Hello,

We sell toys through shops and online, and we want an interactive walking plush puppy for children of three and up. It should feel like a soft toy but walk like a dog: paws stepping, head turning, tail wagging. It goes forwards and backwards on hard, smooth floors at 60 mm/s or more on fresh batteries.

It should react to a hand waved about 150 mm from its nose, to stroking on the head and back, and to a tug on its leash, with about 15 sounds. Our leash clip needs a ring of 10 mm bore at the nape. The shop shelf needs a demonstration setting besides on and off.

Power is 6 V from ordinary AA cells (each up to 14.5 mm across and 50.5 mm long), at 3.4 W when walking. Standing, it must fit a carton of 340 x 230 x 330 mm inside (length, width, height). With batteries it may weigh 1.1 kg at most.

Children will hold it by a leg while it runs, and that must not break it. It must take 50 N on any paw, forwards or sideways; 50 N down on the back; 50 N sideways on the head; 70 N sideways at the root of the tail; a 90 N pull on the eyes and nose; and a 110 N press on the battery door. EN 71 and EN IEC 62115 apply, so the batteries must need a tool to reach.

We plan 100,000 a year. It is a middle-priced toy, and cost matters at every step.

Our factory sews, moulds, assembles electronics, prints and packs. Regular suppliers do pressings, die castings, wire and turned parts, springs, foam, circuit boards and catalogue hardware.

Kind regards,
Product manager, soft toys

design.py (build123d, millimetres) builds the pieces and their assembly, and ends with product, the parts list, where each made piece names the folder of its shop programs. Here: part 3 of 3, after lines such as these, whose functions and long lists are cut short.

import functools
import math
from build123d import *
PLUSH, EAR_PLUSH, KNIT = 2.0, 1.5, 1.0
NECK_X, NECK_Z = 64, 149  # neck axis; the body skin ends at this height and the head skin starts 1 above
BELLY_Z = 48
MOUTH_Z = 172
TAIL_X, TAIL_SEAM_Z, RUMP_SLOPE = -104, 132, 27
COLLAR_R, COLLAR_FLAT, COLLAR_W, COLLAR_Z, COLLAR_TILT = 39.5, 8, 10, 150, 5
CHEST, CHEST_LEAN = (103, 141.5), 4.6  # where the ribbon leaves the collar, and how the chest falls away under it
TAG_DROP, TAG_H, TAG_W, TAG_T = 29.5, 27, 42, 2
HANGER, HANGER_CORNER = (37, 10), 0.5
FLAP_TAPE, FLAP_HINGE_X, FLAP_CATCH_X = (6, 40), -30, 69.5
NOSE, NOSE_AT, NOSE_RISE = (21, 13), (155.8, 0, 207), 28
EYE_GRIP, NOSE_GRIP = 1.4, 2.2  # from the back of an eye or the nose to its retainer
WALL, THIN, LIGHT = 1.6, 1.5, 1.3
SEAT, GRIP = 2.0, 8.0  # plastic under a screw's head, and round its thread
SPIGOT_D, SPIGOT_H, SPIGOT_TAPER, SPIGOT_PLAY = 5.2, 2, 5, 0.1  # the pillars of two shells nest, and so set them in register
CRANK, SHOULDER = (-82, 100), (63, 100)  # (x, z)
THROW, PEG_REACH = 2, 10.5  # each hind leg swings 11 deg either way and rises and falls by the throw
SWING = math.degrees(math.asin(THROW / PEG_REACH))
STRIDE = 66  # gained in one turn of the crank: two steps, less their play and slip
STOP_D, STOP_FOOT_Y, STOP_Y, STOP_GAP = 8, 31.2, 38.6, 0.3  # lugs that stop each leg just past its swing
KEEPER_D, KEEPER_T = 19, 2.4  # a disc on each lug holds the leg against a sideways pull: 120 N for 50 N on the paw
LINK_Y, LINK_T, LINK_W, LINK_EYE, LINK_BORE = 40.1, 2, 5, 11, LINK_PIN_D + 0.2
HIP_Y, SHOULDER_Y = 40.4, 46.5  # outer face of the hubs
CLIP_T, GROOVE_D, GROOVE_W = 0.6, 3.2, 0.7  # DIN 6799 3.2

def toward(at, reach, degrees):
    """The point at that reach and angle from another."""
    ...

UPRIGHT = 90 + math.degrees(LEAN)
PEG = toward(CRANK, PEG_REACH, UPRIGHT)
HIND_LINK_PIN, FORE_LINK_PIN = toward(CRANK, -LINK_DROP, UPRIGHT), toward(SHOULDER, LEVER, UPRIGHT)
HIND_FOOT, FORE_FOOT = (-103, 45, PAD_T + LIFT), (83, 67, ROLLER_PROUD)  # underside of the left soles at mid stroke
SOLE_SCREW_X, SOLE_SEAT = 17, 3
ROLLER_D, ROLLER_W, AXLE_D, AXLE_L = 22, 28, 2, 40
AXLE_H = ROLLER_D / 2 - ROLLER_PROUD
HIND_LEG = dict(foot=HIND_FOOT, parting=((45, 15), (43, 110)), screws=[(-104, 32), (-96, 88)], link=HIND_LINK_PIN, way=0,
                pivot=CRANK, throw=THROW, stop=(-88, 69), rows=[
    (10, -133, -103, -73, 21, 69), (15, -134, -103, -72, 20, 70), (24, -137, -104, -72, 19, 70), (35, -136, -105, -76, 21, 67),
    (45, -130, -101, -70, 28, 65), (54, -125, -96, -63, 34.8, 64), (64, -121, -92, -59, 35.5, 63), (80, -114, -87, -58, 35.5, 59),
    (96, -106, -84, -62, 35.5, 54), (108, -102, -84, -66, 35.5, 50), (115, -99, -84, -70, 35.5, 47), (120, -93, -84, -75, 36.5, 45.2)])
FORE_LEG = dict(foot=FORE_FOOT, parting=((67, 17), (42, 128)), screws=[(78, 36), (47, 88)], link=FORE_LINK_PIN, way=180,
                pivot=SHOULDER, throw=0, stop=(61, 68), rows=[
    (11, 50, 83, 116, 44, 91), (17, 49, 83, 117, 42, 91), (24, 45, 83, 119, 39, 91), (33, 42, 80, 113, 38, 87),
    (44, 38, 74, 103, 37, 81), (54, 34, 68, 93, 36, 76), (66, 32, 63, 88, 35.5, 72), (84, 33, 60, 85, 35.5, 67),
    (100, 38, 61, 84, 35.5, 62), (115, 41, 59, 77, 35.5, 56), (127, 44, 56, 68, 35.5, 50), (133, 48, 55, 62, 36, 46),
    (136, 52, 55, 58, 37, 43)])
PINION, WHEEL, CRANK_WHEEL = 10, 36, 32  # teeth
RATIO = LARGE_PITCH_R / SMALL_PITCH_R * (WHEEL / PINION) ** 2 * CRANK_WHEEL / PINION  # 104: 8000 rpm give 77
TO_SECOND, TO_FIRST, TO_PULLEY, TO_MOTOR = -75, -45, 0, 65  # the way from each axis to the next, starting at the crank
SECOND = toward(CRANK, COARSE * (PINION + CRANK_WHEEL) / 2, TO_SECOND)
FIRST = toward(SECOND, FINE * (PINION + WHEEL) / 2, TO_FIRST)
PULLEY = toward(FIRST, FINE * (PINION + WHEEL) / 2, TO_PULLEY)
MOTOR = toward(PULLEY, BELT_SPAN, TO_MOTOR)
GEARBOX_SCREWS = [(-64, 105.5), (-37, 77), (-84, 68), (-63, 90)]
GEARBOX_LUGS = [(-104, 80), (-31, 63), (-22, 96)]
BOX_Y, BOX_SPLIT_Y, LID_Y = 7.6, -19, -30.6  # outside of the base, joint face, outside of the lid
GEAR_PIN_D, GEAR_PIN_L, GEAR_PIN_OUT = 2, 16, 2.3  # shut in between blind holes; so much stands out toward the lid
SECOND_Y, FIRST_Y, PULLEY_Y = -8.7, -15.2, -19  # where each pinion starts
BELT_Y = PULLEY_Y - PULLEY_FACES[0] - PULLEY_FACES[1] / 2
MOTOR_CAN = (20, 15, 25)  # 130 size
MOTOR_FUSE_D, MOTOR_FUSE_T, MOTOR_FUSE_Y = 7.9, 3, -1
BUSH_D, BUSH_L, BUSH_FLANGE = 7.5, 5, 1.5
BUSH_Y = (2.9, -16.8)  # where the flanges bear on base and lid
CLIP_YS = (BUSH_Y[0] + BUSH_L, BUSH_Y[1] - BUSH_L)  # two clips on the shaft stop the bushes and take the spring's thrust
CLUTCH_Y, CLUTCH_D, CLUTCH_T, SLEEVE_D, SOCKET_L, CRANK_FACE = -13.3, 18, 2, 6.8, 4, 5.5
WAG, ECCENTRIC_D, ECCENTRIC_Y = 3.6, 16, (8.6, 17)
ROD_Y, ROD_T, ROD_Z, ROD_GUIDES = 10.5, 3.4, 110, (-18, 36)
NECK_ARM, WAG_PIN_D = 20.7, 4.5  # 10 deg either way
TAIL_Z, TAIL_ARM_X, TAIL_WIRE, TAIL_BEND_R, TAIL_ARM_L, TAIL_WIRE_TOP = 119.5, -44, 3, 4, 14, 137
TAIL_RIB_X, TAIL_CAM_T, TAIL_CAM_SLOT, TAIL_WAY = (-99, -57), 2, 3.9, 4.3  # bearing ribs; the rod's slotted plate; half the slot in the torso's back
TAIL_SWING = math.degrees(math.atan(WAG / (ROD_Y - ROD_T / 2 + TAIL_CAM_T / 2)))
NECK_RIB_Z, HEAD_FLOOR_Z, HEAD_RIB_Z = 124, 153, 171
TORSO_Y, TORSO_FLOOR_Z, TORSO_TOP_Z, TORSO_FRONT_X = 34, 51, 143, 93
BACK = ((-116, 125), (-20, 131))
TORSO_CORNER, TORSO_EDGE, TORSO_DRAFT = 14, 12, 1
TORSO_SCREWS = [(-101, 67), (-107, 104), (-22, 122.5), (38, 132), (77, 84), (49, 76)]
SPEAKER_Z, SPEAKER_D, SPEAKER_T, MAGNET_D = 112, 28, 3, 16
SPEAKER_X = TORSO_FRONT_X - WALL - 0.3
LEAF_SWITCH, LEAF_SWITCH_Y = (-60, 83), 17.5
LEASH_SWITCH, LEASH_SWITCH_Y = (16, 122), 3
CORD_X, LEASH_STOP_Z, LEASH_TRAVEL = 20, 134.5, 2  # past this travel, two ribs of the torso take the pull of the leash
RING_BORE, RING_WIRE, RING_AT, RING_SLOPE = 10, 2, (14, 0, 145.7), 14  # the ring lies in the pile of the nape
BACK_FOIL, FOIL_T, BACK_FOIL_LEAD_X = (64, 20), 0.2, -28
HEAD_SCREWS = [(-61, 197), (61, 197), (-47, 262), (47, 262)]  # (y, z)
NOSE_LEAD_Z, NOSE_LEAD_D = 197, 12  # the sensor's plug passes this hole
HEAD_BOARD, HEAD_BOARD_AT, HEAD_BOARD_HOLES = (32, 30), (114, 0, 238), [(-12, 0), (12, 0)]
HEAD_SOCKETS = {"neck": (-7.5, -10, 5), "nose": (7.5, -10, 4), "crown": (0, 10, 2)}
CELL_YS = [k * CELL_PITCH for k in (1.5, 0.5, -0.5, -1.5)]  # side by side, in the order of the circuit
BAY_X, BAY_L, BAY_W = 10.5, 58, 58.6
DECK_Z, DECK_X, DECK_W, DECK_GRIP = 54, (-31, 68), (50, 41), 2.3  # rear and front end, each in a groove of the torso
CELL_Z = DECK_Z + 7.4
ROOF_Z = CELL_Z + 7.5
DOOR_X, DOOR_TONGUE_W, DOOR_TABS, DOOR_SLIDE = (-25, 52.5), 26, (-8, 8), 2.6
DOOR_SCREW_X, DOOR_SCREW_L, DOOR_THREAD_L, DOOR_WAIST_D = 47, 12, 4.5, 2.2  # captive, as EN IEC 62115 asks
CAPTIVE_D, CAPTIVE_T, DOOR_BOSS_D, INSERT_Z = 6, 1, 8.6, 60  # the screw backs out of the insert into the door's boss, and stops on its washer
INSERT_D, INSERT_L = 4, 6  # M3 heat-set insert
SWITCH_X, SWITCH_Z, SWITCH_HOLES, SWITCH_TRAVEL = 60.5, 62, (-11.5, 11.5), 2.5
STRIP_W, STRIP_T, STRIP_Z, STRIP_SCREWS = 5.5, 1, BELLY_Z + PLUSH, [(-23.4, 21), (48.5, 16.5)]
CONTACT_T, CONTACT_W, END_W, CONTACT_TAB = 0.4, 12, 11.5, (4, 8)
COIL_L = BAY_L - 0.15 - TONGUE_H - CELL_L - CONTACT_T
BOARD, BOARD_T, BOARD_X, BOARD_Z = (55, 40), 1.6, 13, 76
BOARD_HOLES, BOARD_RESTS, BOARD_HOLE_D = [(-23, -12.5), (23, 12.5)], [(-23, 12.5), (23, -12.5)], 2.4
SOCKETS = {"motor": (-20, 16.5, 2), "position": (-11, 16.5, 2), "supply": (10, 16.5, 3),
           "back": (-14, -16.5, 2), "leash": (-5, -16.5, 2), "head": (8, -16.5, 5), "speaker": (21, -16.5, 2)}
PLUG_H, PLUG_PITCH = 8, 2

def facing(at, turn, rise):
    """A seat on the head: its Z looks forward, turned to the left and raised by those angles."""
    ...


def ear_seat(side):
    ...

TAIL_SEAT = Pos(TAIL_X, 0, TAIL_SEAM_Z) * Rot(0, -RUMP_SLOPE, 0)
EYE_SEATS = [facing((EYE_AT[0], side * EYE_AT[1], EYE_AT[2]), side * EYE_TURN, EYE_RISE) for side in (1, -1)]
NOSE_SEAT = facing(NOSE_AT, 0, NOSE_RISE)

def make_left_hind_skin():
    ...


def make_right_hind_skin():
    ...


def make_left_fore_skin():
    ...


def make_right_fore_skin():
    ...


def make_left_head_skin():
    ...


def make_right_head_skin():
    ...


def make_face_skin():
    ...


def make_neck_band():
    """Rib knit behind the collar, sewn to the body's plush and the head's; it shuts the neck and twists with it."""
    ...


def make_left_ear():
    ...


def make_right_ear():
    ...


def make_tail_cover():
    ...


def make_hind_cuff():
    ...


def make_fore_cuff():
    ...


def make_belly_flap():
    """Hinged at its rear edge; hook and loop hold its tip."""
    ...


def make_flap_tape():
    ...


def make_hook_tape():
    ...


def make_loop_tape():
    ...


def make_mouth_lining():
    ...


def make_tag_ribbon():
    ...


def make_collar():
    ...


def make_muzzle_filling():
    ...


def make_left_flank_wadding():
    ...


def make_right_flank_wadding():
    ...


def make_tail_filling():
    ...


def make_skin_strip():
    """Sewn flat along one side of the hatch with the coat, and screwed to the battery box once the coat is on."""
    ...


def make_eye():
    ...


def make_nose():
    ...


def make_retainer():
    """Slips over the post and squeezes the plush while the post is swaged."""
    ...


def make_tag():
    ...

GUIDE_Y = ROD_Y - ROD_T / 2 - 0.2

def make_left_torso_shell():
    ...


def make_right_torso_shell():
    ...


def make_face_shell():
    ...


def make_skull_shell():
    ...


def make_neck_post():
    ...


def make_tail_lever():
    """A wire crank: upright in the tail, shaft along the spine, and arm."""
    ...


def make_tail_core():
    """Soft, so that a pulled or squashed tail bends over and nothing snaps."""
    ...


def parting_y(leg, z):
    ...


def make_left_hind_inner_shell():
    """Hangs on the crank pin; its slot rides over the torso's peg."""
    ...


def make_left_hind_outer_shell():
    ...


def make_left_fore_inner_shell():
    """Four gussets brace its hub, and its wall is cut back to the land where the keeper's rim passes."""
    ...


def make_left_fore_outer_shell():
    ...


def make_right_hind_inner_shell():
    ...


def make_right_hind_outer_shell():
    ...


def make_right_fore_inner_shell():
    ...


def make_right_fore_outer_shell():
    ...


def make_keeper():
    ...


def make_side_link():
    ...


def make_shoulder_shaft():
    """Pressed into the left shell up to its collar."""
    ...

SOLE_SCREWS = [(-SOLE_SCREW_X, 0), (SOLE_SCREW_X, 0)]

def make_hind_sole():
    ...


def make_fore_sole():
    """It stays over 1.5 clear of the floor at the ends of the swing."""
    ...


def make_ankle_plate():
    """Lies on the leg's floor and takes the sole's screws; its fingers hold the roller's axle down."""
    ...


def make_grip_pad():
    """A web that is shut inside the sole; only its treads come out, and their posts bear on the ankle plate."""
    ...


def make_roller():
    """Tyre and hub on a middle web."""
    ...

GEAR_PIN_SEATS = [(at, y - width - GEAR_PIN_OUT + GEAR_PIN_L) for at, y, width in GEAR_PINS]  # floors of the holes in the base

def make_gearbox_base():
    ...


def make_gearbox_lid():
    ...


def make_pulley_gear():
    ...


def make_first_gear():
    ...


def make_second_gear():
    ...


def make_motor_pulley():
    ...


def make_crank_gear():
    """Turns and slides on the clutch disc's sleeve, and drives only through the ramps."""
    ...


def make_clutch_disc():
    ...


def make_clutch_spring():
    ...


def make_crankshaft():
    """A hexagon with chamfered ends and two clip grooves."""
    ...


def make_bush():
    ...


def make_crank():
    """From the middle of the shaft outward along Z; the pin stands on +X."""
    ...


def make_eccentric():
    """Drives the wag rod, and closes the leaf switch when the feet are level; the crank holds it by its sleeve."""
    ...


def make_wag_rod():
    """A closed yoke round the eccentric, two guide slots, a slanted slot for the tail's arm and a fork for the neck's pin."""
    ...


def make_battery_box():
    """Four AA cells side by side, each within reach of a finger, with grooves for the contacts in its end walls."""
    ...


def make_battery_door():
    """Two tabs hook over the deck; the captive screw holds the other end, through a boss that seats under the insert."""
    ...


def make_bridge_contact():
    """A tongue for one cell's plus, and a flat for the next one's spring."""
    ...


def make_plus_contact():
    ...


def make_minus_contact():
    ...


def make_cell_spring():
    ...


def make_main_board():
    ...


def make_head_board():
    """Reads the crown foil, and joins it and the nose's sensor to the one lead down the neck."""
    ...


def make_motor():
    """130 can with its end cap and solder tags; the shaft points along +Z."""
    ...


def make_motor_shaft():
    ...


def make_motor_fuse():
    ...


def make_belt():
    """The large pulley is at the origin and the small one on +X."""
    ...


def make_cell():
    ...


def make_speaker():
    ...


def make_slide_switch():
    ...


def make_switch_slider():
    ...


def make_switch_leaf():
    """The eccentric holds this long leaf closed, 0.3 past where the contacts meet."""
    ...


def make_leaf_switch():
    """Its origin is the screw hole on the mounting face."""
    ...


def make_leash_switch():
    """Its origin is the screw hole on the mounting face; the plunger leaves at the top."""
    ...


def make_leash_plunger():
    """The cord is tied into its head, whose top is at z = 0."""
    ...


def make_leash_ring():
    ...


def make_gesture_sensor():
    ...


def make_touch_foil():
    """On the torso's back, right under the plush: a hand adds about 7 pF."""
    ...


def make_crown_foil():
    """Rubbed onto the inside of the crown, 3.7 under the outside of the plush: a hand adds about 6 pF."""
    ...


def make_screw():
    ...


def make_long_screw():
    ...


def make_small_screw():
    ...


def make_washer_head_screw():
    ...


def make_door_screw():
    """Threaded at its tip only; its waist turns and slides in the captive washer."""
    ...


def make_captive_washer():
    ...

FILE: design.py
def make_door_insert():
    """Its knurl, which melts into the plastic"""
    with BuildPart() as insert:
        Cylinder(INSERT_D / 2, INSERT_L, align=(Align.CENTER, Align.CENTER, Align.MAX))
        Hole(1.5)
    return insert.part


def dowel(d, length):
    with BuildPart() as pin:
        Cylinder(d / 2, length, align=(Align.CENTER, Align.CENTER, Align.MIN))
        chamfer(pin.edges().filter_by(GeomType.CIRCLE), 0.3)
    return pin.part


def make_gear_pin():
    return dowel(GEAR_PIN_D, GEAR_PIN_L)


def make_axle():
    return dowel(AXLE_D, AXLE_L)


def make_e_clip():
    with BuildPart() as clip:
        with BuildSketch():
            Circle(3.5)
            Circle(GROOVE_D / 2, mode=Mode.SUBTRACT)
            Rectangle(2.7, 5, align=(Align.CENTER, Align.MAX), mode=Mode.SUBTRACT)
        extrude(amount=CLIP_T)
    return clip.part


# ---------------------------------------------------------------- places
def across(at, y, turn=0.0, way=-1):
    """A place on an axis along Y through (x, z): its Z points along way * Y, and its X is turned up from forward."""
    return Location(Plane((at[0], y, at[1]), (math.cos(math.radians(turn)), 0, math.sin(math.radians(turn))), (0, way, 0)))


def along(x, at, way=1):
    """A place on an axis along X through (y, z)."""
    return Location(Plane((x, *at), (0, 1, 0), (way, 0, 0)))


def hip(side):
    """The left crank pin (side 1) is up and the right one down, which carries the hind legs with them."""
    x, z = toward((0, 0), side * THROW, UPRIGHT)
    return Pos(x, 0, z)


def carried(at, side):
    return toward(at, side * THROW, UPRIGHT)


def foot(leg, side):
    x, y, z = leg["foot"]
    return (hip(side) if leg is HIND_LEG else Pos()) * Pos(x, side * y, z)


def leg_screws(leg, side):
    return [(hip(side) if leg is HIND_LEG else Pos()) * across(at, side * (parting_y(leg, at[1]) + SPIGOT_H + SEAT), way=side) for at in leg["screws"]]


def link_place(side):
    start = carried(HIND_LINK_PIN, side)
    slope = math.degrees(math.atan2(FORE_LINK_PIN[1] - start[1], FORE_LINK_PIN[0] - start[0]))
    return across(start, side * LINK_Y, slope, side)


def meshed(turn, count, toward_next):
    """How far the pinion that meshes with a wheel is turned, so that a gap faces the wheel's tooth."""
    return toward_next + 180 + 180 / PINION + (toward_next - turn) * count / PINION


def back_wall():
    """The middle of the foil on the left shell's back."""
    slope = math.degrees(math.atan2(BACK[1][1] - BACK[0][1], BACK[1][0] - BACK[0][0]))
    return Pos(BACK[1][0], 0, BACK[1][1]) * Rot(0, -slope, 0) * Rot(-TORSO_DRAFT, 0, 0) * Pos(-BACK_FOIL[0] / 2 - 6, BACK_FOIL[1] / 2 + 1.5, 0)


HEAD_BOARD_SEAT = Location(Plane(HEAD_BOARD_AT, (0, -1, 0), (-1, 0, 0)))


def head_plug(name, above=0.0):
    """Where a lead leaves its plug on the head's board."""
    x, y, _ = HEAD_SOCKETS[name]
    return "head", *(HEAD_BOARD_SEAT * Pos(x, y, BOARD_T + PLUG_H + above)).position


def lead(d, colour, *points, stuff="plastic"):
    """A cable through (x, y, z) points on the torso, or (body, x, y, z)."""
    return {"d": d, "finish": f"{colour} {stuff}", "through": [[p[0], list(p[1:])] if len(p) == 4 else ["torso", list(p)] for p in points]}


def plug(name, way=None, above=0.0):
    """Where a lead leaves its plug on the board."""
    x, y, ways = SOCKETS[name]
    return BOARD_X + x + (0 if way is None else (way - (ways + 1) / 2) * PLUG_PITCH), y, BOARD_Z + BOARD_T + PLUG_H + above


def copies(name, *numbers):
    return [f"{name}-{n}" for n in numbers]


def span(name, first, last):
    return copies(name, *range(first, last + 1))


if __name__ == "__main__":
    SIDES, LEGS = (1, -1), [(leg, side) for leg in (HIND_LEG, FORE_LEG) for side in (1, -1)]
    second_turn = meshed(UPRIGHT, CRANK_WHEEL, TO_SECOND)
    first_turn = meshed(second_turn, WHEEL, TO_FIRST)
    pulley_turn = meshed(first_turn, WHEEL, TO_PULLEY)
    chest = facing((CHEST[0], 0, CHEST[1]), 0, -CHEST_LEAN)
    contact_x = BAY_L / 2 - 0.1
    cells = list(zip(CELL_YS, (-1, 1, -1, 1)))  # place, and the way its plus points
    keeper, clip, small_screw = make_keeper(), make_e_clip(), make_small_screw()
    screw, washer_screw, eyeball, retainer, crank, bush = make_screw(), make_washer_head_screw(), make_eye(), make_retainer(), make_crank(), make_bush()
    link, plate, bridge, cell = make_side_link(), make_ankle_plate(), make_bridge_contact(), make_cell()
    seats = [along(BAY_X - way * (contact_x - CONTACT_T), (y, CELL_Z), way) for y, way in cells]
    hind_sole, fore_sole, hind_cuff, fore_cuff = make_hind_sole(), make_fore_sole(), make_hind_cuff(), make_fore_cuff()
    assembly = Compound(children=[
        make_left_torso_shell(),  # Left torso shell-1
        make_right_torso_shell(),  # Right torso shell-1
        make_gearbox_base(),  # Gearbox base-1
        make_gearbox_lid(),  # Gearbox lid-1
        *[across(at, y) * make_gear_pin() for at, y in GEAR_PIN_SEATS],  # Gear pin
        across(MOTOR, BOX_SPLIT_Y) * make_motor(),  # Motor-1
        across(MOTOR, BOX_SPLIT_Y) * make_motor_shaft(),  # Motor shaft-1
        Pos(MOTOR[0], MOTOR_FUSE_Y, MOTOR[1] - MOTOR_CAN[1] / 2) * make_motor_fuse(),  # Motor fuse-1
        across(MOTOR, BELT_Y) * make_motor_pulley(),  # Motor pulley-1
        across(PULLEY, BELT_Y, TO_MOTOR) * make_belt(),  # Belt-1
        across(PULLEY, PULLEY_Y, pulley_turn) * make_pulley_gear(),  # Pulley gear-1
        across(FIRST, FIRST_Y, first_turn) * make_first_gear(),  # First gear-1
        across(SECOND, SECOND_Y, second_turn) * make_second_gear(),  # Second gear-1
        across(CRANK, CLUTCH_Y, UPRIGHT, 1) * make_crank_gear(),  # Crank gear-1
        across(CRANK, CLUTCH_Y, UPRIGHT, 1) * make_clutch_disc(),  # Clutch disc-1
        across(CRANK, BUSH_Y[0] - BUSH_FLANGE) * make_clutch_spring(),  # Clutch spring-1
        across(CRANK, 0, UPRIGHT, 1) * make_crankshaft(),  # Crankshaft-1
        *[across(CRANK, y, UPRIGHT, side) * bush for y, side in zip(BUSH_Y, SIDES)],  # Bush
        *[across(CRANK, 0, UPRIGHT + 90 * (1 - side), side) * crank for side in SIDES],  # Crank

        across(CRANK, ECCENTRIC_Y[0], -90, 1) * make_eccentric(),  # Eccentric-1
        make_wag_rod(),  # Wag rod-1
        Pos(NECK_X, 0, 0) * make_neck_post(),  # Neck post-1
        make_tail_lever(),  # Tail lever-1
        Pos(TAIL_X, 0, 0) * make_tail_core(),  # Tail core-1
        make_tail_filling(),  # Tail filling-1
        across(SHOULDER, 0) * make_shoulder_shaft(),  # Shoulder shaft-1
        *[across(SHOULDER, side * (SHOULDER_Y + 0.175), 90 - 90 * side, side) * clip for side in SIDES],  # E-clip
        *[across(CRANK, y + 0.025 * side, 90 - 90 * side, side) * clip for y, side in zip(CLIP_YS, SIDES)],  # E-clip
        make_battery_box(),  # Battery box-1
        make_battery_door(),  # Battery door-1
        *[Location(Plane((BAY_X + way * contact_x, y, CELL_Z), (0, 0, way), (-way, 0, 0))) * bridge for y, way in cells[1:]],  # Bridge contact
        along(BAY_X - contact_x, (CELL_YS[0], CELL_Z)) * make_plus_contact(),  # Plus contact-1
        along(BAY_X - contact_x, (CELL_YS[-1], CELL_Z)) * make_minus_contact(),  # Minus contact-1
        *[seat * make_cell_spring() for seat in seats],  # Cell spring
        *[seat * Pos(0, 0, COIL_L) * cell for seat in seats],  # Cell
        Pos(BOARD_X, 0, BOARD_Z) * make_main_board(),  # Main board-1
        Pos(SWITCH_X, 0, SWITCH_Z) * make_slide_switch(),  # Slide switch-1
        Pos(SWITCH_X, 0, SWITCH_Z) * make_switch_slider(),  # Switch slider-1
        *[Pos(SWITCH_X, y, SWITCH_Z + 0.6) * small_screw for y in SWITCH_HOLES],  # Switch screw
        along(SPEAKER_X, (0, SPEAKER_Z)) * make_speaker(),  # Speaker-1
        Pos(LEAF_SWITCH[0], LEAF_SWITCH_Y, LEAF_SWITCH[1]) * make_leaf_switch(),  # Position switch-1
        Pos(LEAF_SWITCH[0], LEAF_SWITCH_Y, LEAF_SWITCH[1]) * make_switch_leaf(),  # Switch leaf-1
        Pos(LEASH_SWITCH[0], LEASH_SWITCH_Y, LEASH_SWITCH[1]) * make_leash_switch(),  # Leash switch-1
        Pos(CORD_X, 0, LEASH_STOP_Z - LEASH_TRAVEL) * make_leash_plunger(),  # Leash plunger-1
        Pos(*RING_AT) * Rot(0, -RING_SLOPE, 0) * make_leash_ring(),  # Leash ring-1
        back_wall() * make_touch_foil(),  # Touch foil-1
        make_crown_foil(),  # Crown foil-1
        HEAD_BOARD_SEAT * make_head_board(),  # Head board-1
        NOSE_SEAT * make_gesture_sensor(),  # Gesture sensor-1
        *[Pos(0, 0, STRIP_Z + STRIP_T * (side < 0)) * Rot(90 - 90 * side, 0, 0) * make_skin_strip() for side in SIDES],  # Skin strip
        make_face_shell(),  # Face shell-1
        make_skull_shell(),  # Skull shell-1
        hip(1) * make_left_hind_inner_shell(),  # Left hind inner shell-1
        hip(1) * make_left_hind_outer_shell(),  # Left hind outer shell-1
        hip(-1) * make_right_hind_inner_shell(),  # Right hind inner shell-1
        hip(-1) * make_right_hind_outer_shell(),  # Right hind outer shell-1
        make_left_fore_inner_shell(),  # Left fore inner shell-1
        make_left_fore_outer_shell(),  # Left fore outer shell-1
        make_right_fore_inner_shell(),  # Right fore inner shell-1
        make_right_fore_outer_shell(),  # Right fore outer shell-1
        *[link_place(side) * link for side in SIDES],  # Side link
        *[across(leg["stop"], side * STOP_Y, way=side) * keeper for leg, side in LEGS],  # Keeper
        *[foot(*leg) * plate for leg in LEGS],  # Ankle plate
        *[foot(HIND_LEG, side) * hind_sole for side in SIDES],  # Hind sole
        *[foot(FORE_LEG, side) * fore_sole for side in SIDES],  # Fore sole
        *[foot(HIND_LEG, side) * make_grip_pad() for side in SIDES],  # Grip pad
        *[foot(FORE_LEG, side) * across((0, AXLE_H), 0) * make_roller() for side in SIDES],  # Roller
        *[foot(FORE_LEG, side) * across((0, AXLE_H), AXLE_L / 2) * make_axle() for side in SIDES],  # Axle
        *[foot(HIND_LEG, side) * hind_cuff for side in SIDES],  # Hind cuff
        *[foot(FORE_LEG, side) * fore_cuff for side in SIDES],  # Fore cuff
        make_left_hind_skin(),  # Left hind skin-1
        make_right_hind_skin(),  # Right hind skin-1
        make_left_fore_skin(),  # Left fore skin-1
        make_right_fore_skin(),  # Right fore skin-1
        make_left_flank_wadding(),  # Left flank wadding-1
        make_right_flank_wadding(),  # Right flank wadding-1
        Pos(FLAP_HINGE_X, 0, BELLY_Z - KNIT) * make_flap_tape(),  # Flap tape-1
        Pos(FLAP_CATCH_X, 0, BELLY_Z - KNIT / 2) * make_hook_tape(),  # Hook tape-1
        Pos(FLAP_CATCH_X, 0, BELLY_Z - KNIT) * make_loop_tape(),  # Loop tape-1
        Pos(0, 0, BELLY_Z - KNIT - PLUSH) * make_belly_flap(),  # Belly flap-1
        make_neck_band(),  # Neck band-1
        make_left_head_skin(),  # Left head skin-1
        make_right_head_skin(),  # Right head skin-1
        make_face_skin(),  # Face skin-1
        make_muzzle_filling(),  # Muzzle filling-1
        Pos(132, 0, MOUTH_Z - 0.2) * make_mouth_lining(),  # Mouth lining-1
        ear_seat(1) * make_left_ear(),  # Left ear-1
        ear_seat(-1) * make_right_ear(),  # Right ear-1
        TAIL_SEAT * make_tail_cover(),  # Tail cover-1
        *[seat * eyeball for seat in EYE_SEATS],  # Eye
        NOSE_SEAT * make_nose(),  # Nose-1
        *[seat * Pos(0, 0, -grip) * retainer for seat, grip in zip((*EYE_SEATS, NOSE_SEAT), (EYE_GRIP, EYE_GRIP, NOSE_GRIP))],  # Retainer
        Pos(NECK_X, 0, COLLAR_Z) * Rot(0, COLLAR_TILT, 0) * make_collar(),  # Collar-1
        chest * Pos(0, -HANGER[0] / 2, 0) * Rot(0, 0, 90) * make_tag_ribbon(),  # Tag ribbon-1
        chest * Pos(0, -TAG_DROP, KNIT) * make_tag(),  # Tag-1
        *[across(at, BOX_SPLIT_Y - SPIGOT_H - SEAT) * screw for at in GEARBOX_SCREWS],  # Gearbox screw
        *[across(at, BOX_Y - THIN) * screw for at in GEARBOX_LUGS],  # Gearbox screw
        *[across(at, -SPIGOT_H - SEAT) * screw for at in TORSO_SCREWS],  # Torso screw
        *[along(NECK_X - SPIGOT_H - SEAT, at, -1) * screw for at in HEAD_SCREWS],  # Head screw
        *[place * screw for leg in LEGS for place in leg_screws(*leg)],  # Leg screw
        *[foot(*leg) * Pos(*at, SOLE_SEAT) * Rot(180, 0, 0) * screw for leg in LEGS for at in SOLE_SCREWS],  # Sole screw
        *[Pos(BOARD_X + x, y, BOARD_Z + BOARD_T) * small_screw for x, y in BOARD_HOLES],  # Board screw
        *[HEAD_BOARD_SEAT * Pos(*at, BOARD_T) * small_screw for at in HEAD_BOARD_HOLES],  # Board screw
        *[Pos(x, side * y, STRIP_Z) * Rot(180, 0, 0) * small_screw for side in SIDES for x, y in STRIP_SCREWS],  # Strip screw
        *[across(leg["stop"], side * (STOP_Y + KEEPER_T), way=side) * screw for leg, side in LEGS],  # Keeper screw
        Pos(DOOR_SCREW_X, 0, DECK_Z - THIN) * Rot(180, 0, 0) * make_door_screw(),  # Door screw-1
        Pos(DOOR_SCREW_X, 0, DECK_Z) * make_captive_washer(),  # Captive washer-1
        Pos(DOOR_SCREW_X, 0, INSERT_Z) * Rot(180, 0, 0) * make_door_insert(),  # Door insert-1
        *[across(at, y) * make_long_screw() for at, y in ((LEAF_SWITCH, LEAF_SWITCH_Y - 4.5), (LEASH_SWITCH, LEASH_SWITCH_Y - 6))],  # Sensor screw
        *[across((x, ROD_Z), GUIDE_Y) * washer_screw for x in ROD_GUIDES],  # Washer-head screw
        *[across(at, side * y, way=side) * washer_screw for side in SIDES for at, y in (
            (carried(CRANK, side), HIP_Y + 0.2), (carried(HIND_LINK_PIN, side), LINK_Y + LINK_T + 0.2), (FORE_LINK_PIN, LINK_Y + LINK_T + 0.2))],  # Washer-head screw
    ])

    TAN, CUFF, MINT, IVORY, WHITE = "#dfb98a fabric", "#c9a468 fabric", "#a9e2d3", "#e8dfc6 plastic", "#f2f0ea plastic"
    made = {
        ("fabric", TAN): ["Left hind skin", "Right hind skin", "Left fore skin", "Right fore skin", "Left head skin", "Right head skin",
                          "Face skin", "Left ear", "Right ear", "Tail cover", "Belly flap"],
        ("fabric", CUFF): ["Hind cuff", "Fore cuff", "Flap tape", "Neck band"],
        ("fabric", MINT + " fabric"): ["Collar", "Tag ribbon"],
        ("fabric", "#cf9488 fabric"): ["Mouth lining"],
        ("ABS", MINT + " plastic"): ["Tag"],
        ("ABS", "#2b1d18 plastic"): ["Eye"],
        ("PC", "#1c1616 plastic"): ["Nose"],
        ("ABS", IVORY): ["Left torso shell", "Right torso shell", "Face shell", "Skull shell", "Ankle plate",
                         *(f"{side} {end} {half} shell" for side in ("Left", "Right") for end in ("hind", "fore") for half in ("inner", "outer"))],
        ("ABS", WHITE): ["Gearbox base", "Gearbox lid", "Battery box", "Battery door", "Hind sole", "Fore sole", "Retainer"],
        ("acetal (POM)", WHITE): ["Motor pulley", "Pulley gear", "Second gear", "Clutch disc", "Bush", "Crank", "Wag rod", "Neck post", "Keeper", "Roller"],
        ("PA6", IVORY): ["First gear", "Crank gear", "Eccentric"],
        ("PP", WHITE): ["Skin strip"],
        ("TPE", "#d9d6cf rubber"): ["Grip pad", "Tail core"],
        ("steel DC01", "zinc steel"): ["Side link"],
        ("spring steel", "zinc steel"): ["Tail lever"],
        ("cold-heading steel C10C", "zinc steel"): ["Crankshaft", "Shoulder shaft"],
        ("phosphor bronze", "nickel"): ["Bridge contact", "Plus contact", "Minus contact"],
        ("spring steel", "nickel"): ["Cell spring"],
        ("stainless steel 304", "stainless steel"): ["Clutch spring"],
        ("FR4", "green"): ["Main board", "Head board"]}
    pieces = {name: {"folder": name.lower().replace(" ", "_"), "material": material, "finish": finish} for (material, finish), names in made.items() for name in names}
    for name in ("Bridge contact", "Cell spring"):
        pieces[name]["flexible"] = True
    for name in ("Plus contact", "Minus contact", "Eye", "Nose"):
        pieces[name]["set"] = True
    motor, switch = "brushed DC motor, 130 size, 6 V 1.7 W, 8000 rpm at 2 mN m, with suppression capacitor", "slide switch, on-off-on with detents, 30 V 2 A"
    pull_switch = "sprung pull-cord switch with 1.5 mm nylon cord, closes at 2 N and 1 mm, stroke 3 mm, 30 V 0.1 A"
    # Flat offcuts that the plush squeezes to these shapes
    fibre = {"bought": "needled polyester wadding", "material": "felt", "finish": "white felt"}
    pieces |= {
        "Motor": {"bought": motor, "finish": "zinc steel", "grams": 17},
        "Motor shaft": {"bought": motor, "finish": "steel", "grams": 1},
        "Motor fuse": {"bought": "resettable PTC fuse, disc, 30 V, holds 0.9 A at 20 C and 0.6 A at 60 C", "finish": "#d9b13b plastic", "grams": 0.3},
        "Belt": {"bought": "round drive belt 1.6 mm, 79 mm inside, fitted with 9% stretch", "material": "rubber", "finish": "black rubber"},
        "Cell": {"bought": "CELL AA"},
        "Speaker": {"bought": "speaker 28 mm, 8 ohm 0.5 W", "finish": "dark grey plastic", "grams": 5},
        "Slide switch": {"bought": switch, "finish": "zinc steel", "grams": 2},
        "Switch slider": {"bought": switch, "finish": "black plastic", "grams": 0.4},
        "Position switch": {"bought": "leaf switch 30 V 0.1 A", "finish": "black plastic", "grams": 0.7},
        "Switch leaf": {"bought": "leaf switch 30 V 0.1 A", "material": "phosphor bronze", "finish": "phosphor bronze", "grams": 0.3, "flexible": True},
        "Leash switch": {"bought": pull_switch, "finish": "black plastic", "grams": 1.8},
        "Leash plunger": {"bought": pull_switch, "finish": WHITE, "grams": 0.2},
        "Leash ring": {"bought": "welded ring 10 x 2", "material": "mild steel S235", "finish": "#dfb98a paint", "grams": 0.9},
        "Gesture sensor": {"bought": "infrared emitter and 38 kHz receiver module, 3.3 V, range 200 mm", "finish": "black plastic", "grams": 1},
        "Touch foil": {"bought": "self-adhesive copper foil electrode 64 x 20", "finish": "copper", "grams": 0.5},
        "Crown foil": {"bought": "self-adhesive copper foil electrode 50 x 58", "finish": "copper", "grams": 1},
        **{f"{name} tape": {"bought": f"sew-on low-profile {name.lower()} tape 6 x 40", "material": "fabric", "finish": CUFF, "grams": 0.1} for name in ("Hook", "Loop")},
        "Tail filling": {**fibre, "grams": 1},
        "Muzzle filling": {**fibre, "grams": 3},
        "Left flank wadding": {**fibre, "grams": 2},
        "Right flank wadding": {**fibre, "grams": 2},
        "Gear pin": {"bought": "ISO2338 2x16"},
        "Axle": {"bought": "ISO2338 2x40"},
        "E-clip": {"bought": "DIN6799 3.2"},
        **{name + " screw": {"bought": "TAPPING 2.6x8"} for name in ("Gearbox", "Torso", "Head", "Leg", "Keeper", "Sole")},
        "Door screw": {"bought": "captive pan head screw M3 x 12, waisted shank", "material": "mild steel S235", "finish": "zinc steel", "grams": 0.8,
                       "threads": [{"male": True, "d": 3, "pitch": 0.5, "from": [0, 0, DOOR_THREAD_L - DOOR_SCREW_L], "to": [0, 0, -DOOR_SCREW_L]}]},
        "Captive washer": {"bought": "threaded retaining washer M3, 6 x 1", "material": "mild steel S235", "finish": "zinc steel", "grams": 0.2,
                           "threads": [{"male": False, "d": 3, "pitch": 0.5, "from": [0, 0, 0], "to": [0, 0, CAPTIVE_T]}]},
        "Door insert": {"bought": "INSERT M3x6"},
        "Sensor screw": {"bought": "TAPPING 2.6x12"},
        **{name + " screw": {"bought": "TAPPING 2.2x6.5"} for name in ("Switch", "Board", "Strip")},
        "Washer-head screw": {"bought": "washer-head tapping screw 2.6 x 6", "material": "mild steel S235", "finish": "zinc steel", "grams": 0.6,
                              "threads": [{"male": True, "d": 2.6, "pitch": -1.17, "from": [0, 0, 0], "to": [0, 0, -6]}]}}

    X, Y, Z, BACKWARD, RIGHT, DOWN = [1, 0, 0], [0, 1, 0], [0, 0, 1], [-1, 0, 0], [0, -1, 0], [0, 0, -1]
    point = lambda at, y: [at[0], y, at[1]]
    put = lambda names, way=None, travel=40: {"put": [names] if isinstance(names, str) else names, **({"from": way, "travel": travel} if way else {})}
    group = lambda name, *steps: {"group": name, "steps": list(steps)}
    neck_swing = math.degrees(math.asin(WAG / NECK_ARM))

    bodies = {
        "torso": ["Left torso shell-1"],
        "crank": ["Crankshaft-1", "Crank gear-1", "Clutch disc-1", "Clutch spring-1", "Eccentric-1", *span("Bush", 1, 2), *span("Crank", 1, 2), *span("E-clip", 3, 4),
                  *copies("Washer-head screw", 3, 6)],
        "second gear": ["Second gear-1"], "first gear": ["First gear-1"], "pulley gear": ["Pulley gear-1"], "rotor": ["Motor shaft-1", "Motor pulley-1"],
        "wag rod": ["Wag rod-1"], "tail": ["Tail lever-1", "Tail core-1", "Tail filling-1"], "slider": ["Switch slider-1"], "plunger": ["Leash plunger-1"],
        "head": ["Neck post-1", "Face shell-1", "Skull shell-1", *span("Head screw", 1, 4), "Face skin-1", "Left head skin-1", "Right head skin-1", "Left ear-1", "Right ear-1",
                 "Muzzle filling-1", "Mouth lining-1", "Nose-1", *span("Eye", 1, 2), *span("Retainer", 1, 3), "Gesture sensor-1", "Crown foil-1",
                 "Head board-1", *span("Board screw", 3, 4)]}
    joints = [
        {"name": "crank", "type": "hinge", "on": "torso", "moves": "crank", "at": point(CRANK, 0), "axis": Y},
        *({"name": name, "type": "hinge", "on": "torso", "moves": name, "at": point(at, y), "axis": Y}
          for name, at, y in (("second gear", SECOND, SECOND_Y - 5), ("first gear", FIRST, FIRST_Y - 4), ("pulley gear", PULLEY, PULLEY_Y - 4), ("rotor", MOTOR, BOX_SPLIT_Y))),
        {"name": "wag", "type": "slide", "on": "torso", "moves": "wag rod", "at": [ROD_GUIDES[0], ROD_Y, ROD_Z], "axis": X, "range": [-WAG, WAG]},
        {"name": "neck", "type": "hinge", "on": "torso", "moves": "head", "at": [NECK_X, 0, TORSO_TOP_Z], "axis": Z, "range": [-neck_swing, neck_swing]},
        {"name": "tail", "type": "hinge", "on": "torso", "moves": "tail", "at": [sum(TAIL_RIB_X) / 2, 0, TAIL_Z], "axis": X, "range": [-TAIL_SWING, TAIL_SWING]},
        {"name": "leash", "type": "slide", "on": "torso", "moves": "plunger", "at": [CORD_X, 0, LEASH_SWITCH[1] + 5], "axis": Z, "range": [0, LEASH_TRAVEL]},
        {"name": "switch", "type": "slide", "on": "torso", "moves": "slider", "at": [SWITCH_X, 0, SWITCH_Z + 2], "axis": Y, "range": [-SWITCH_TRAVEL, SWITCH_TRAVEL],
         "holds_by": ["Switch slider-1", "Slide switch-1"]}]
    loops = [
        {"between": ["wag rod", "crank"], "type": "slot", "at": point((CRANK[0], CRANK[1] - WAG), ROD_Y), "axis": Y, "along": Z},
        {"between": ["wag rod", "head"], "type": "slot", "at": [NECK_X, NECK_ARM, NECK_RIB_Z - 7], "axis": Z, "along": Y}]
    sprung = [("Bridge contact-1", BACKWARD), ("Bridge contact-2", X), ("Bridge contact-3", BACKWARD), ("Minus contact-1", X)]  # the plate under each cell's spring
    joins = [
        *([f"Cell spring-{k}", name, "solder"] for k, (name, _) in enumerate(sprung, 1)), ["Door insert-1", "Battery box-1", "press"],
        *([name, "Battery box-1", "stake"] for name in ("Plus contact-1", "Minus contact-1")),
        *([pin, "Gearbox base-1", "press"] for pin in span("Gear pin", 1, 3)), ["Motor pulley-1", "Motor shaft-1", "press"],
        *([name, "Crankshaft-1", "press"] for name in (*span("Bush", 1, 2), *span("Crank", 1, 2), "Eccentric-1", "Clutch disc-1")),
        ["Shoulder shaft-1", "Left torso shell-1", "press"], *([name, "Battery box-1", "snap"] for name in span("Bridge contact", 1, 3)),
        ["Muzzle filling-1", "Face skin-1", "glue"], ["Tail core-1", "Tail lever-1", "press"], ["Tail filling-1", "Tail core-1", "press"],
        ["Captive washer-1", "Battery door-1", "press"], ["Motor fuse-1", "Motor-1", "glue"],
        ["Touch foil-1", "Left torso shell-1", "glue"], ["Crown foil-1", "Skull shell-1", "glue"], ["Gesture sensor-1", "Nose-1", "glue"],
        *([stud, washer, "stake"] for washer, stud in zip(span("Retainer", 1, 3), ("Eye-1", "Eye-2", "Nose-1"))),
        # A dab of glue keeps each eye from turning in the plush
        *([name, "Face skin-1", "glue"] for name in span("Eye", 1, 2)),
        *([a + "-1", b + "-1", "sew"] for a, b in (
            ("Left hind skin", "Right hind skin"), ("Left fore skin", "Right fore skin"), ("Left head skin", "Right head skin"),
            ("Mouth lining", "Face skin"), ("Tag", "Tag ribbon"), ("Neck band", "Face skin"), ("Flap tape", "Belly flap"), ("Loop tape", "Belly flap")))]
    slings, leg_steps, coat_steps, foot_steps = [["Tail cover-1", "torso", "tail"], ["Neck band-1", "torso", "head"]], [], [], []
    for n, side, Side in ((1, 1, "Left"), (2, -1, "Right")):
        s, out = Side.lower(), [0, side, 0]
        hind, fore, link_body = f"{s} hind leg", f"{s} fore leg", f"{s} link"
        hip_screw, hind_link_screw, fore_link_screw = span("Washer-head screw", 3 * n, 3 * n + 2)
        hind_screws, fore_screws = (2 * n - 1, 2 * n), (2 * n + 3, 2 * n + 4)
        bodies[hind] = [f"{Side} hind inner shell-1", f"{Side} hind outer shell-1", f"Ankle plate-{n}", f"Hind sole-{n}", f"Hind cuff-{n}", f"Grip pad-{n}",
                        hind_link_screw, *copies("Leg screw", *hind_screws), *copies("Sole screw", *hind_screws)]
        bodies[fore] = [f"{Side} fore inner shell-1", f"{Side} fore outer shell-1", f"Ankle plate-{n + 2}", f"Fore sole-{n}", f"Fore cuff-{n}", f"Axle-{n}",
                        fore_link_screw, *copies("Leg screw", *fore_screws), *copies("Sole screw", *fore_screws)]
        bodies[link_body], bodies[f"{s} roller"] = [f"Side link-{n}"], [f"Roller-{n}"]
        link_y = side * (LINK_Y + LINK_T / 2)
        joints += [
            {"name": f"{s} hip", "type": "hinge", "on": "crank", "moves": hind, "at": point(carried(CRANK, side), side * 38), "axis": Y},
            {"name": f"{s} link", "type": "hinge", "on": hind, "moves": link_body, "at": point(carried(HIND_LINK_PIN, side), link_y), "axis": Y},
            {"name": f"{s} shoulder", "type": "hinge", "on": "torso", "moves": fore, "at": point(SHOULDER, side * 41), "axis": Y, "range": [-SWING, SWING]},
            {"name": f"{s} roller", "type": "hinge", "on": fore, "moves": f"{s} roller", "at": [FORE_FOOT[0], side * FORE_FOOT[1], ROLLER_D / 2], "axis": Y}]
        loops += [{"between": [hind, "torso"], "type": "slot", "at": point(PEG, side * 38), "axis": Y, "along": point(toward((0, 0), 1, UPRIGHT), 0)},
                  {"between": [link_body, fore], "at": point(FORE_LINK_PIN, link_y), "axis": Y}]
        slings += [[f"{Side} hind skin-1", "torso", hind], [f"{Side} fore skin-1", "torso", fore]]
        joins += [[f"{Side} flank wadding-1", f"{Side} fore skin-1", "glue"], *([a, b, "sew"] for a, b in (
            (f"{Side} hind skin-1", f"{Side} fore skin-1"), (f"{Side} hind skin-1", f"Hind cuff-{n}"), (f"{Side} fore skin-1", f"Fore cuff-{n}"),
            (f"{Side} fore skin-1", f"Skin strip-{n}"), (f"{Side} fore skin-1", "Collar-1"), (f"{Side} fore skin-1", "Tag ribbon-1"), (f"{Side} hind skin-1", "Tail cover-1"),
            (f"{Side} head skin-1", "Face skin-1"), (f"{Side} ear-1", "Face skin-1"), (f"{Side} fore skin-1", "Neck band-1"), (f"{Side} head skin-1", "Neck band-1"),
            (f"{Side} hind skin-1", "Flap tape-1"), (f"{Side} fore skin-1", "Hook tape-1")))]
        leg_steps += [
            put(f"{Side} hind inner shell-1", out), put(hip_screw, out), put(f"{Side} fore inner shell-1", out),
            {"put": [f"E-clip-{n}"], "path": [[0, 0, 5], [0, 40 * side, 0]]}, put(f"Side link-{n}", out), put([hind_link_screw, fore_link_screw], out),
            put(copies("Keeper", n, n + 2), out), put(copies("Keeper screw", n, n + 2), out),
            put(copies("Ankle plate", n, n + 2), out, 60), put([f"{Side} hind outer shell-1", f"{Side} fore outer shell-1"], out, 60),
            put(copies("Leg screw", *hind_screws, *fore_screws), out, 50)]
        coat_steps += [group(f"{s} coat", put(f"{Side} fore skin-1"), put(f"{Side} flank wadding-1", [0, -side, 0], 80), put(f"Skin strip-{n}", [0, -side, 0], 45),
                             put(f"{Side} hind skin-1", BACKWARD), put([f"Hind cuff-{n}", f"Fore cuff-{n}"], DOWN, 20))]
        foot_steps += [
            group(f"{s} hind foot", put(f"Hind sole-{n}"), put(f"Grip pad-{n}", Z, 15)), put(f"@{s} hind foot", DOWN),
            group(f"{s} roller", put(f"Roller-{n}"), put(f"Axle-{n}", out, 45)),
            group(f"{s} fore foot", put(f"Fore sole-{n}"), put(f"@{s} roller", Z, 25)), put(f"@{s} fore foot", DOWN),
            put(copies("Sole screw", *hind_screws, *fore_screws), DOWN)]

    order = [
        put("Left torso shell-1"), put("Shoulder shaft-1", RIGHT, 100), put("Touch foil-1", Z, 10),
        put(["Position switch-1", "Switch leaf-1"], RIGHT), put(["Leash switch-1", "Leash plunger-1"], RIGHT), put(span("Sensor screw", 1, 2), RIGHT),
        group("wag linkage", put("Wag rod-1"), put("Neck post-1", Z, 20)), put("@wag linkage", RIGHT, 50),
        put(span("Washer-head screw", 1, 2), RIGHT), put("Speaker-1", RIGHT),
        group("tail", put("Tail lever-1"), put("Tail core-1", Z, 15)), put("@tail", RIGHT),
        group("motor", put(["Motor-1", "Motor shaft-1"]), put("Motor fuse-1", DOWN, 10), put("Motor pulley-1", RIGHT, 15)),
        group("crankshaft", put("Crankshaft-1"), put("E-clip-3", Z, 10), put("Bush-1", RIGHT), put("Clutch spring-1", RIGHT), put("Crank gear-1", RIGHT),
              put("Clutch disc-1", RIGHT), put("Bush-2", RIGHT), put("E-clip-4", Z, 10)),
        group("gearbox", put("Gearbox base-1"), put(span("Gear pin", 1, 3), RIGHT), put("@motor", RIGHT), put("@crankshaft", RIGHT, 65), put("Second gear-1", RIGHT),
              put("First gear-1", RIGHT), put("Pulley gear-1", RIGHT), {"put": ["Belt-1"], "in_place": "wound"},  # stretched over both pulleys
              put("Gearbox lid-1", RIGHT),
              put(span("Gearbox screw", 1, 4), RIGHT), put("Eccentric-1", Y), put("Crank-1", Y), put("Crank-2", RIGHT)),
        put("@gearbox", RIGHT, 80), put(span("Gearbox screw", 5, 7), RIGHT, 50),
        group("battery box", put("Battery box-1"), put("Door insert-1", DOWN),
              *(group(f"contact {k}", put(name), put(f"Cell spring-{k}", way, 10)) for k, (name, way) in enumerate(sprung, 1)),
              put("Plus contact-1", DOWN), *(put(f"@contact {k}", DOWN) for k in (1, 2, 3, 4)),
              put(["Slide switch-1", "Switch slider-1"], Z), put(span("Switch screw", 1, 2), Z), put("Main board-1", Z), put(span("Board screw", 1, 2), Z)),
        # All leads are plugged into the main board now; the neck lead's upper plug is passed up the post and left standing out of it
        put("@battery box", RIGHT, 60), put("Right torso shell-1", RIGHT, 60), put(span("Torso screw", 1, 6), RIGHT, 50), *leg_steps,
        # The coat is sewn on the machine with its back seam open from tail to neck, drawn up the legs like trousers, and ladder-stitched shut
        *coat_steps, group("flap", put("Belly flap-1"), put(["Flap tape-1", "Loop tape-1"], Z, 10)),
        group("coat", put("@left coat"), put("@right coat", RIGHT, 100), put("Hook tape-1", DOWN, 10)), put("@coat", DOWN, 160),
        put(span("Strip screw", 1, 4), DOWN), *foot_steps,
        put("Neck band-1", Z, 50), put("Leash ring-1", Z, 20), put("Collar-1", Z, 50), put("Tag ribbon-1", X), put("Tag-1", X),
        group("forehead", put("Face shell-1"), put("Head board-1", BACKWARD, 60), put(span("Board screw", 3, 4), BACKWARD, 60)), put("@forehead", X, 60),
        group("face", put("Face skin-1"), *(step for k, (stud, seat) in enumerate(zip(("Eye-1", "Eye-2", "Nose-1"), (*EYE_SEATS, NOSE_SEAT)), 1)
                                            for step in (put(stud, list(Plane(seat).z_dir), 15), put(f"Retainer-{k}", list(-Plane(seat).z_dir), 15))),
              put("Gesture sensor-1", list(-Plane(NOSE_SEAT).z_dir), 15), put("Muzzle filling-1", BACKWARD, 70), put("Mouth lining-1", X, 25)),
        # The nose's plug goes through the face shell; it, the neck lead and the crown foil's lead are plugged in from behind before the skull closes
        put("@face", X, 80), group("skull", put("Skull shell-1"), put("Crown foil-1", X, 50)), put("@skull", BACKWARD, 60), put(span("Head screw", 1, 4), BACKWARD, 60),
        put("Left head skin-1", Y, 90), put("Right head skin-1", RIGHT, 90), put("Left ear-1", Y), put("Right ear-1", RIGHT),
        put("Tail filling-1", Z), {"put": ["Tail cover-1"], "along": "Tail filling-1"},
        # Each cell goes in tilted, its minus end first against the spring
        *(put(name, DOWN) for name in span("Cell", 1, 4)), group("door", put("Battery door-1"), put("Captive washer-1", Z, 10)), {"put": ["@door"], "path": [[DOOR_SLIDE, 0, 0], [0, 0, -20]]},
        put("Door screw-1", DOWN), put("@flap", DOWN, 20)]

    # Rails. 6 V from four AA cells, 1.5 A at most: red lead to the slide switch, then red (on) or orange (demo) to the supply plug,
    # a reverse diode and the resettable fuse F1; black lead back to the last cell. 3.3 V, 50 mA, from the regulator U3.
    # Motor: MOSFET bridge Q2 to Q5 (4 A; the motor stalls at 1.3 A) with level shifters Q6 and Q7, red and blue leads. The controller reads
    # the shunt R15 and stops after 2 s over 0.7 A; should it fail to, the PTC fuse on the can, in the red lead, opens as the can warms.
    # Speaker: transistor Q1 on 6 V, yellow pair.
    # Head: one five-core neck lead, plugged at both ends, carries 3.3 V and the signals to the head's board; the gesture sensor (four-core)
    # and the crown foil (white, read there by the touch chip) each have a plug of their own on it.
    # Other inputs: back foil (grey), leash switch (white pair) and position switch (green pair) on a plug each.
    # There is no stop button: the slide switch cuts everything.
    tab_x, tab_z, tag_z = BAY_X - contact_x + 3, ROOF_Z + THIN + 0.9, SWITCH_Z + 10
    motor_tag = lambda way: (MOTOR[0] + 6.5 * way, BOX_SPLIT_Y + MOTOR_CAN[2] + 4, MOTOR[1])
    fuse_leg = lambda way, y=MOTOR_FUSE_Y + MOTOR_FUSE_D / 2 - 0.3: (MOTOR[0] + 1.5 * way, y, MOTOR[1] - 9)
    sensor_back = (NOSE_SEAT * Pos(0, 0, -10)).position

    cables = [
        lead(1.2, "red", (tab_x, CELL_YS[0], tab_z), (-12, 24, 73), (0, 25, 73.5), (30, 25, 74), (41, 24, 72.5), (48, 21, 69.5), (57, 11, 75), (SWITCH_X, 2, 76), (SWITCH_X, 0, tag_z)),
        lead(1.2, "red", (SWITCH_X, 4.5, tag_z), (SWITCH_X, 7, 80), (52, 15, 89), (38, 18, 93), (26, 17, 93), plug("supply", 1, 4), plug("supply", 1)),
        lead(1.0, "orange", (SWITCH_X, -4.5, tag_z), (61, -3, 80), (54, 6, 87), (42, 13, 91), (30, 15, 91), plug("supply", 3, 3), plug("supply", 3)),
        lead(1.2, "black", (tab_x, CELL_YS[-1], tab_z), (-17.5, -18, 75), (-17.5, -10, 82), (-10, -2, 88), (6, 5, 90), (16, 12, 93), (21, 16, 92), plug("supply", 2)),
        lead(1.2, "red", motor_tag(1), (-37, 14, 94), (-39, 14, 89), (-42, 11, 86.5), fuse_leg(1, 7), fuse_leg(1)),
        lead(1.2, "red", fuse_leg(-1), fuse_leg(-1, 7), (-44, 10.5, 83.5), (-36, 12, 82), (-22, 14, 86), (-12, 16, 92), plug("motor", 1, 4), plug("motor", 1)),
        lead(1.2, "blue", motor_tag(-1), (-49.5, 16, 97), (-38, 19, 102), (-22, 19, 103), (-11, 17, 98), plug("motor", 2, 5), plug("motor", 2)),
        *(lead(0.9, "green", (LEAF_SWITCH[0] + 14, 15, 87.6 + 0.9 * way), (-42, 18, 87 + way), (-30, 23, 86 + way), (-12 - way, 24, 88 + way), (-1 - way, 21, 93),
               plug("position", pin, 5), plug("position", pin)) for way, pin in ((1, 1), (-1, 2))),
        *(lead(0.9, "yellow", (SPEAKER_X - SPEAKER_T - 2.5, -4 + way, SPEAKER_Z), (76, -9 + way, 111), (56, -18 + way, 108), (41, -17 + way, 98),
               plug("speaker", pin, 4), plug("speaker", pin)) for way, pin in ((1, 1), (-1, 2))),
        *(lead(0.9, "white", (LEASH_SWITCH[0] + 5 + way, -1, LEASH_SWITCH[1] - 4), (20 + way, -3, 111), (12 + way, -12, 99), plug("leash", pin, 4), plug("leash", pin))
          for way, pin in ((-1, 1), (1, 2))),
        lead(1.0, "grey", (BACK_FOIL_LEAD_X, 7, 130.9), (BACK_FOIL_LEAD_X, 3, 132), (BACK_FOIL_LEAD_X, 0, 130), (BACK_FOIL_LEAD_X - 1, -1, 122), (-24, -8, 110), (-8, -15, 98),
             plug("back", None, 3), plug("back")),
        lead(3.2, "grey", plug("head"), plug("head", None, 7), (32, -12, 103), (50, -5, 106), (61, -1, 112), (NECK_X, 0, 124), ("head", NECK_X, 0, 172),
             ("head", 62, 4, 195), ("head", 70, 9, 218), head_plug("neck", 14), head_plug("neck")),
        lead(2.8, "grey", head_plug("nose"), head_plug("nose", 8), ("head", 88, -10, 216), ("head", 96, -5, 200), ("head", 116, 0, NOSE_LEAD_Z),
             ("head", 132, 0, NOSE_LEAD_Z), ("head", *sensor_back)),
        lead(1.0, "white", head_plug("crown"), head_plug("crown", 8), ("head", 78, 8, 240), ("head", 58, 6, 250), ("head", 56, 0, 280), ("head", 55, 0, 294.6)),
        # The leash, an accessory, clips to the ring; the switch's own cord is tied to it through the back seam
        lead(1.5, "#dfb98a", ("plunger", CORD_X, 0, LEASH_STOP_Z - LEASH_TRAVEL), (CORD_X, 0, 140), (CORD_X, 0, 147.5), stuff="fabric")]

    product = {
        "name": "Interactive walking plush puppy",
        "yearly": 100000,
        "pieces": pieces, "bodies": bodies, "joins": joins, "joints": joints, "loops": loops, "slings": slings, "cables": cables, "order": order,
        "stops": [{"joint": "switch", "at": way * SWITCH_TRAVEL, "between": ["Switch slider-1", "Slide switch-1"]} for way in SIDES]
                 + [{"joint": "leash", "at": at, "between": ["Leash plunger-1", name]} for at, name in ((0, "Leash switch-1"), (LEASH_TRAVEL, "Left torso shell-1"))],
        "couples": [
            {"follows": "second gear", "drive": "crank", "ratio": -CRANK_WHEEL / PINION, "between": ["Second gear-1", "Crank gear-1"]},
            {"follows": "first gear", "drive": "second gear", "ratio": -WHEEL / PINION, "between": ["First gear-1", "Second gear-1"]},
            {"follows": "pulley gear", "drive": "first gear", "ratio": -WHEEL / PINION, "between": ["Pulley gear-1", "First gear-1"]},
            {"follows": "rotor", "drive": "pulley gear", "between": ["Motor pulley-1", "Pulley gear-1"], "belt": "Belt-1"}],
        "followers": [{"joint": "tail", "between": ["Tail lever-1", "Wag rod-1"], "pushed": True}],
        "bends": [["Switch leaf-1", "Eccentric-1"]],
        # 2 mN m through 104 to 1 at 60% give 0.12 N m; the clutch sets the peak
        "drives": [{"joint": "crank", "by": ["Motor-1", "Motor shaft-1"], "rated": 0.12, "peak": 0.2, "speed": round(8000 * 6 / RATIO), "brake": False}],
        "balances": True,
        "rolls": {"along": X, "wheels": [["left roller", "Roller-1"], ["right roller", "Roller-2"]]},
        "show": [{"move": {"switch": SWITCH_TRAVEL}, "seconds": 0.4}, {"move": {"crank": 1440, "roll": 4 * STRIDE}, "seconds": 3.6, "steady": True},
                 {"move": {"crank": 720, "roll": 2 * STRIDE}, "seconds": 2, "steady": True}],
        "spec": {"grams": 800, "size": [300, None, 290], "volts": 6, "watts": 3.4,
                 "loads": [*({"on": name, "newtons": 50, "way": way, "at": [x, y, z + 5]}
                             for name, (x, y, z) in (("Hind sole-1", HIND_FOOT), ("Fore sole-1", FORE_FOOT)) for way in (X, Y)),
                           {"on": "Left torso shell-1", "newtons": 50, "way": DOWN, "at": [-40, 10, 129]},
                           {"on": "Face shell-1", "newtons": 50, "way": Y, "at": [NECK_X + 10, -70, 230]},
                           {"on": "Tail lever-1", "newtons": 70, "way": Y, "at": [TAIL_X, 0, TAIL_WIRE_TOP]},
                           {"on": "Nose-1", "newtons": 90, "way": list(Plane(NOSE_SEAT).z_dir), "at": list(NOSE_AT)}]}}
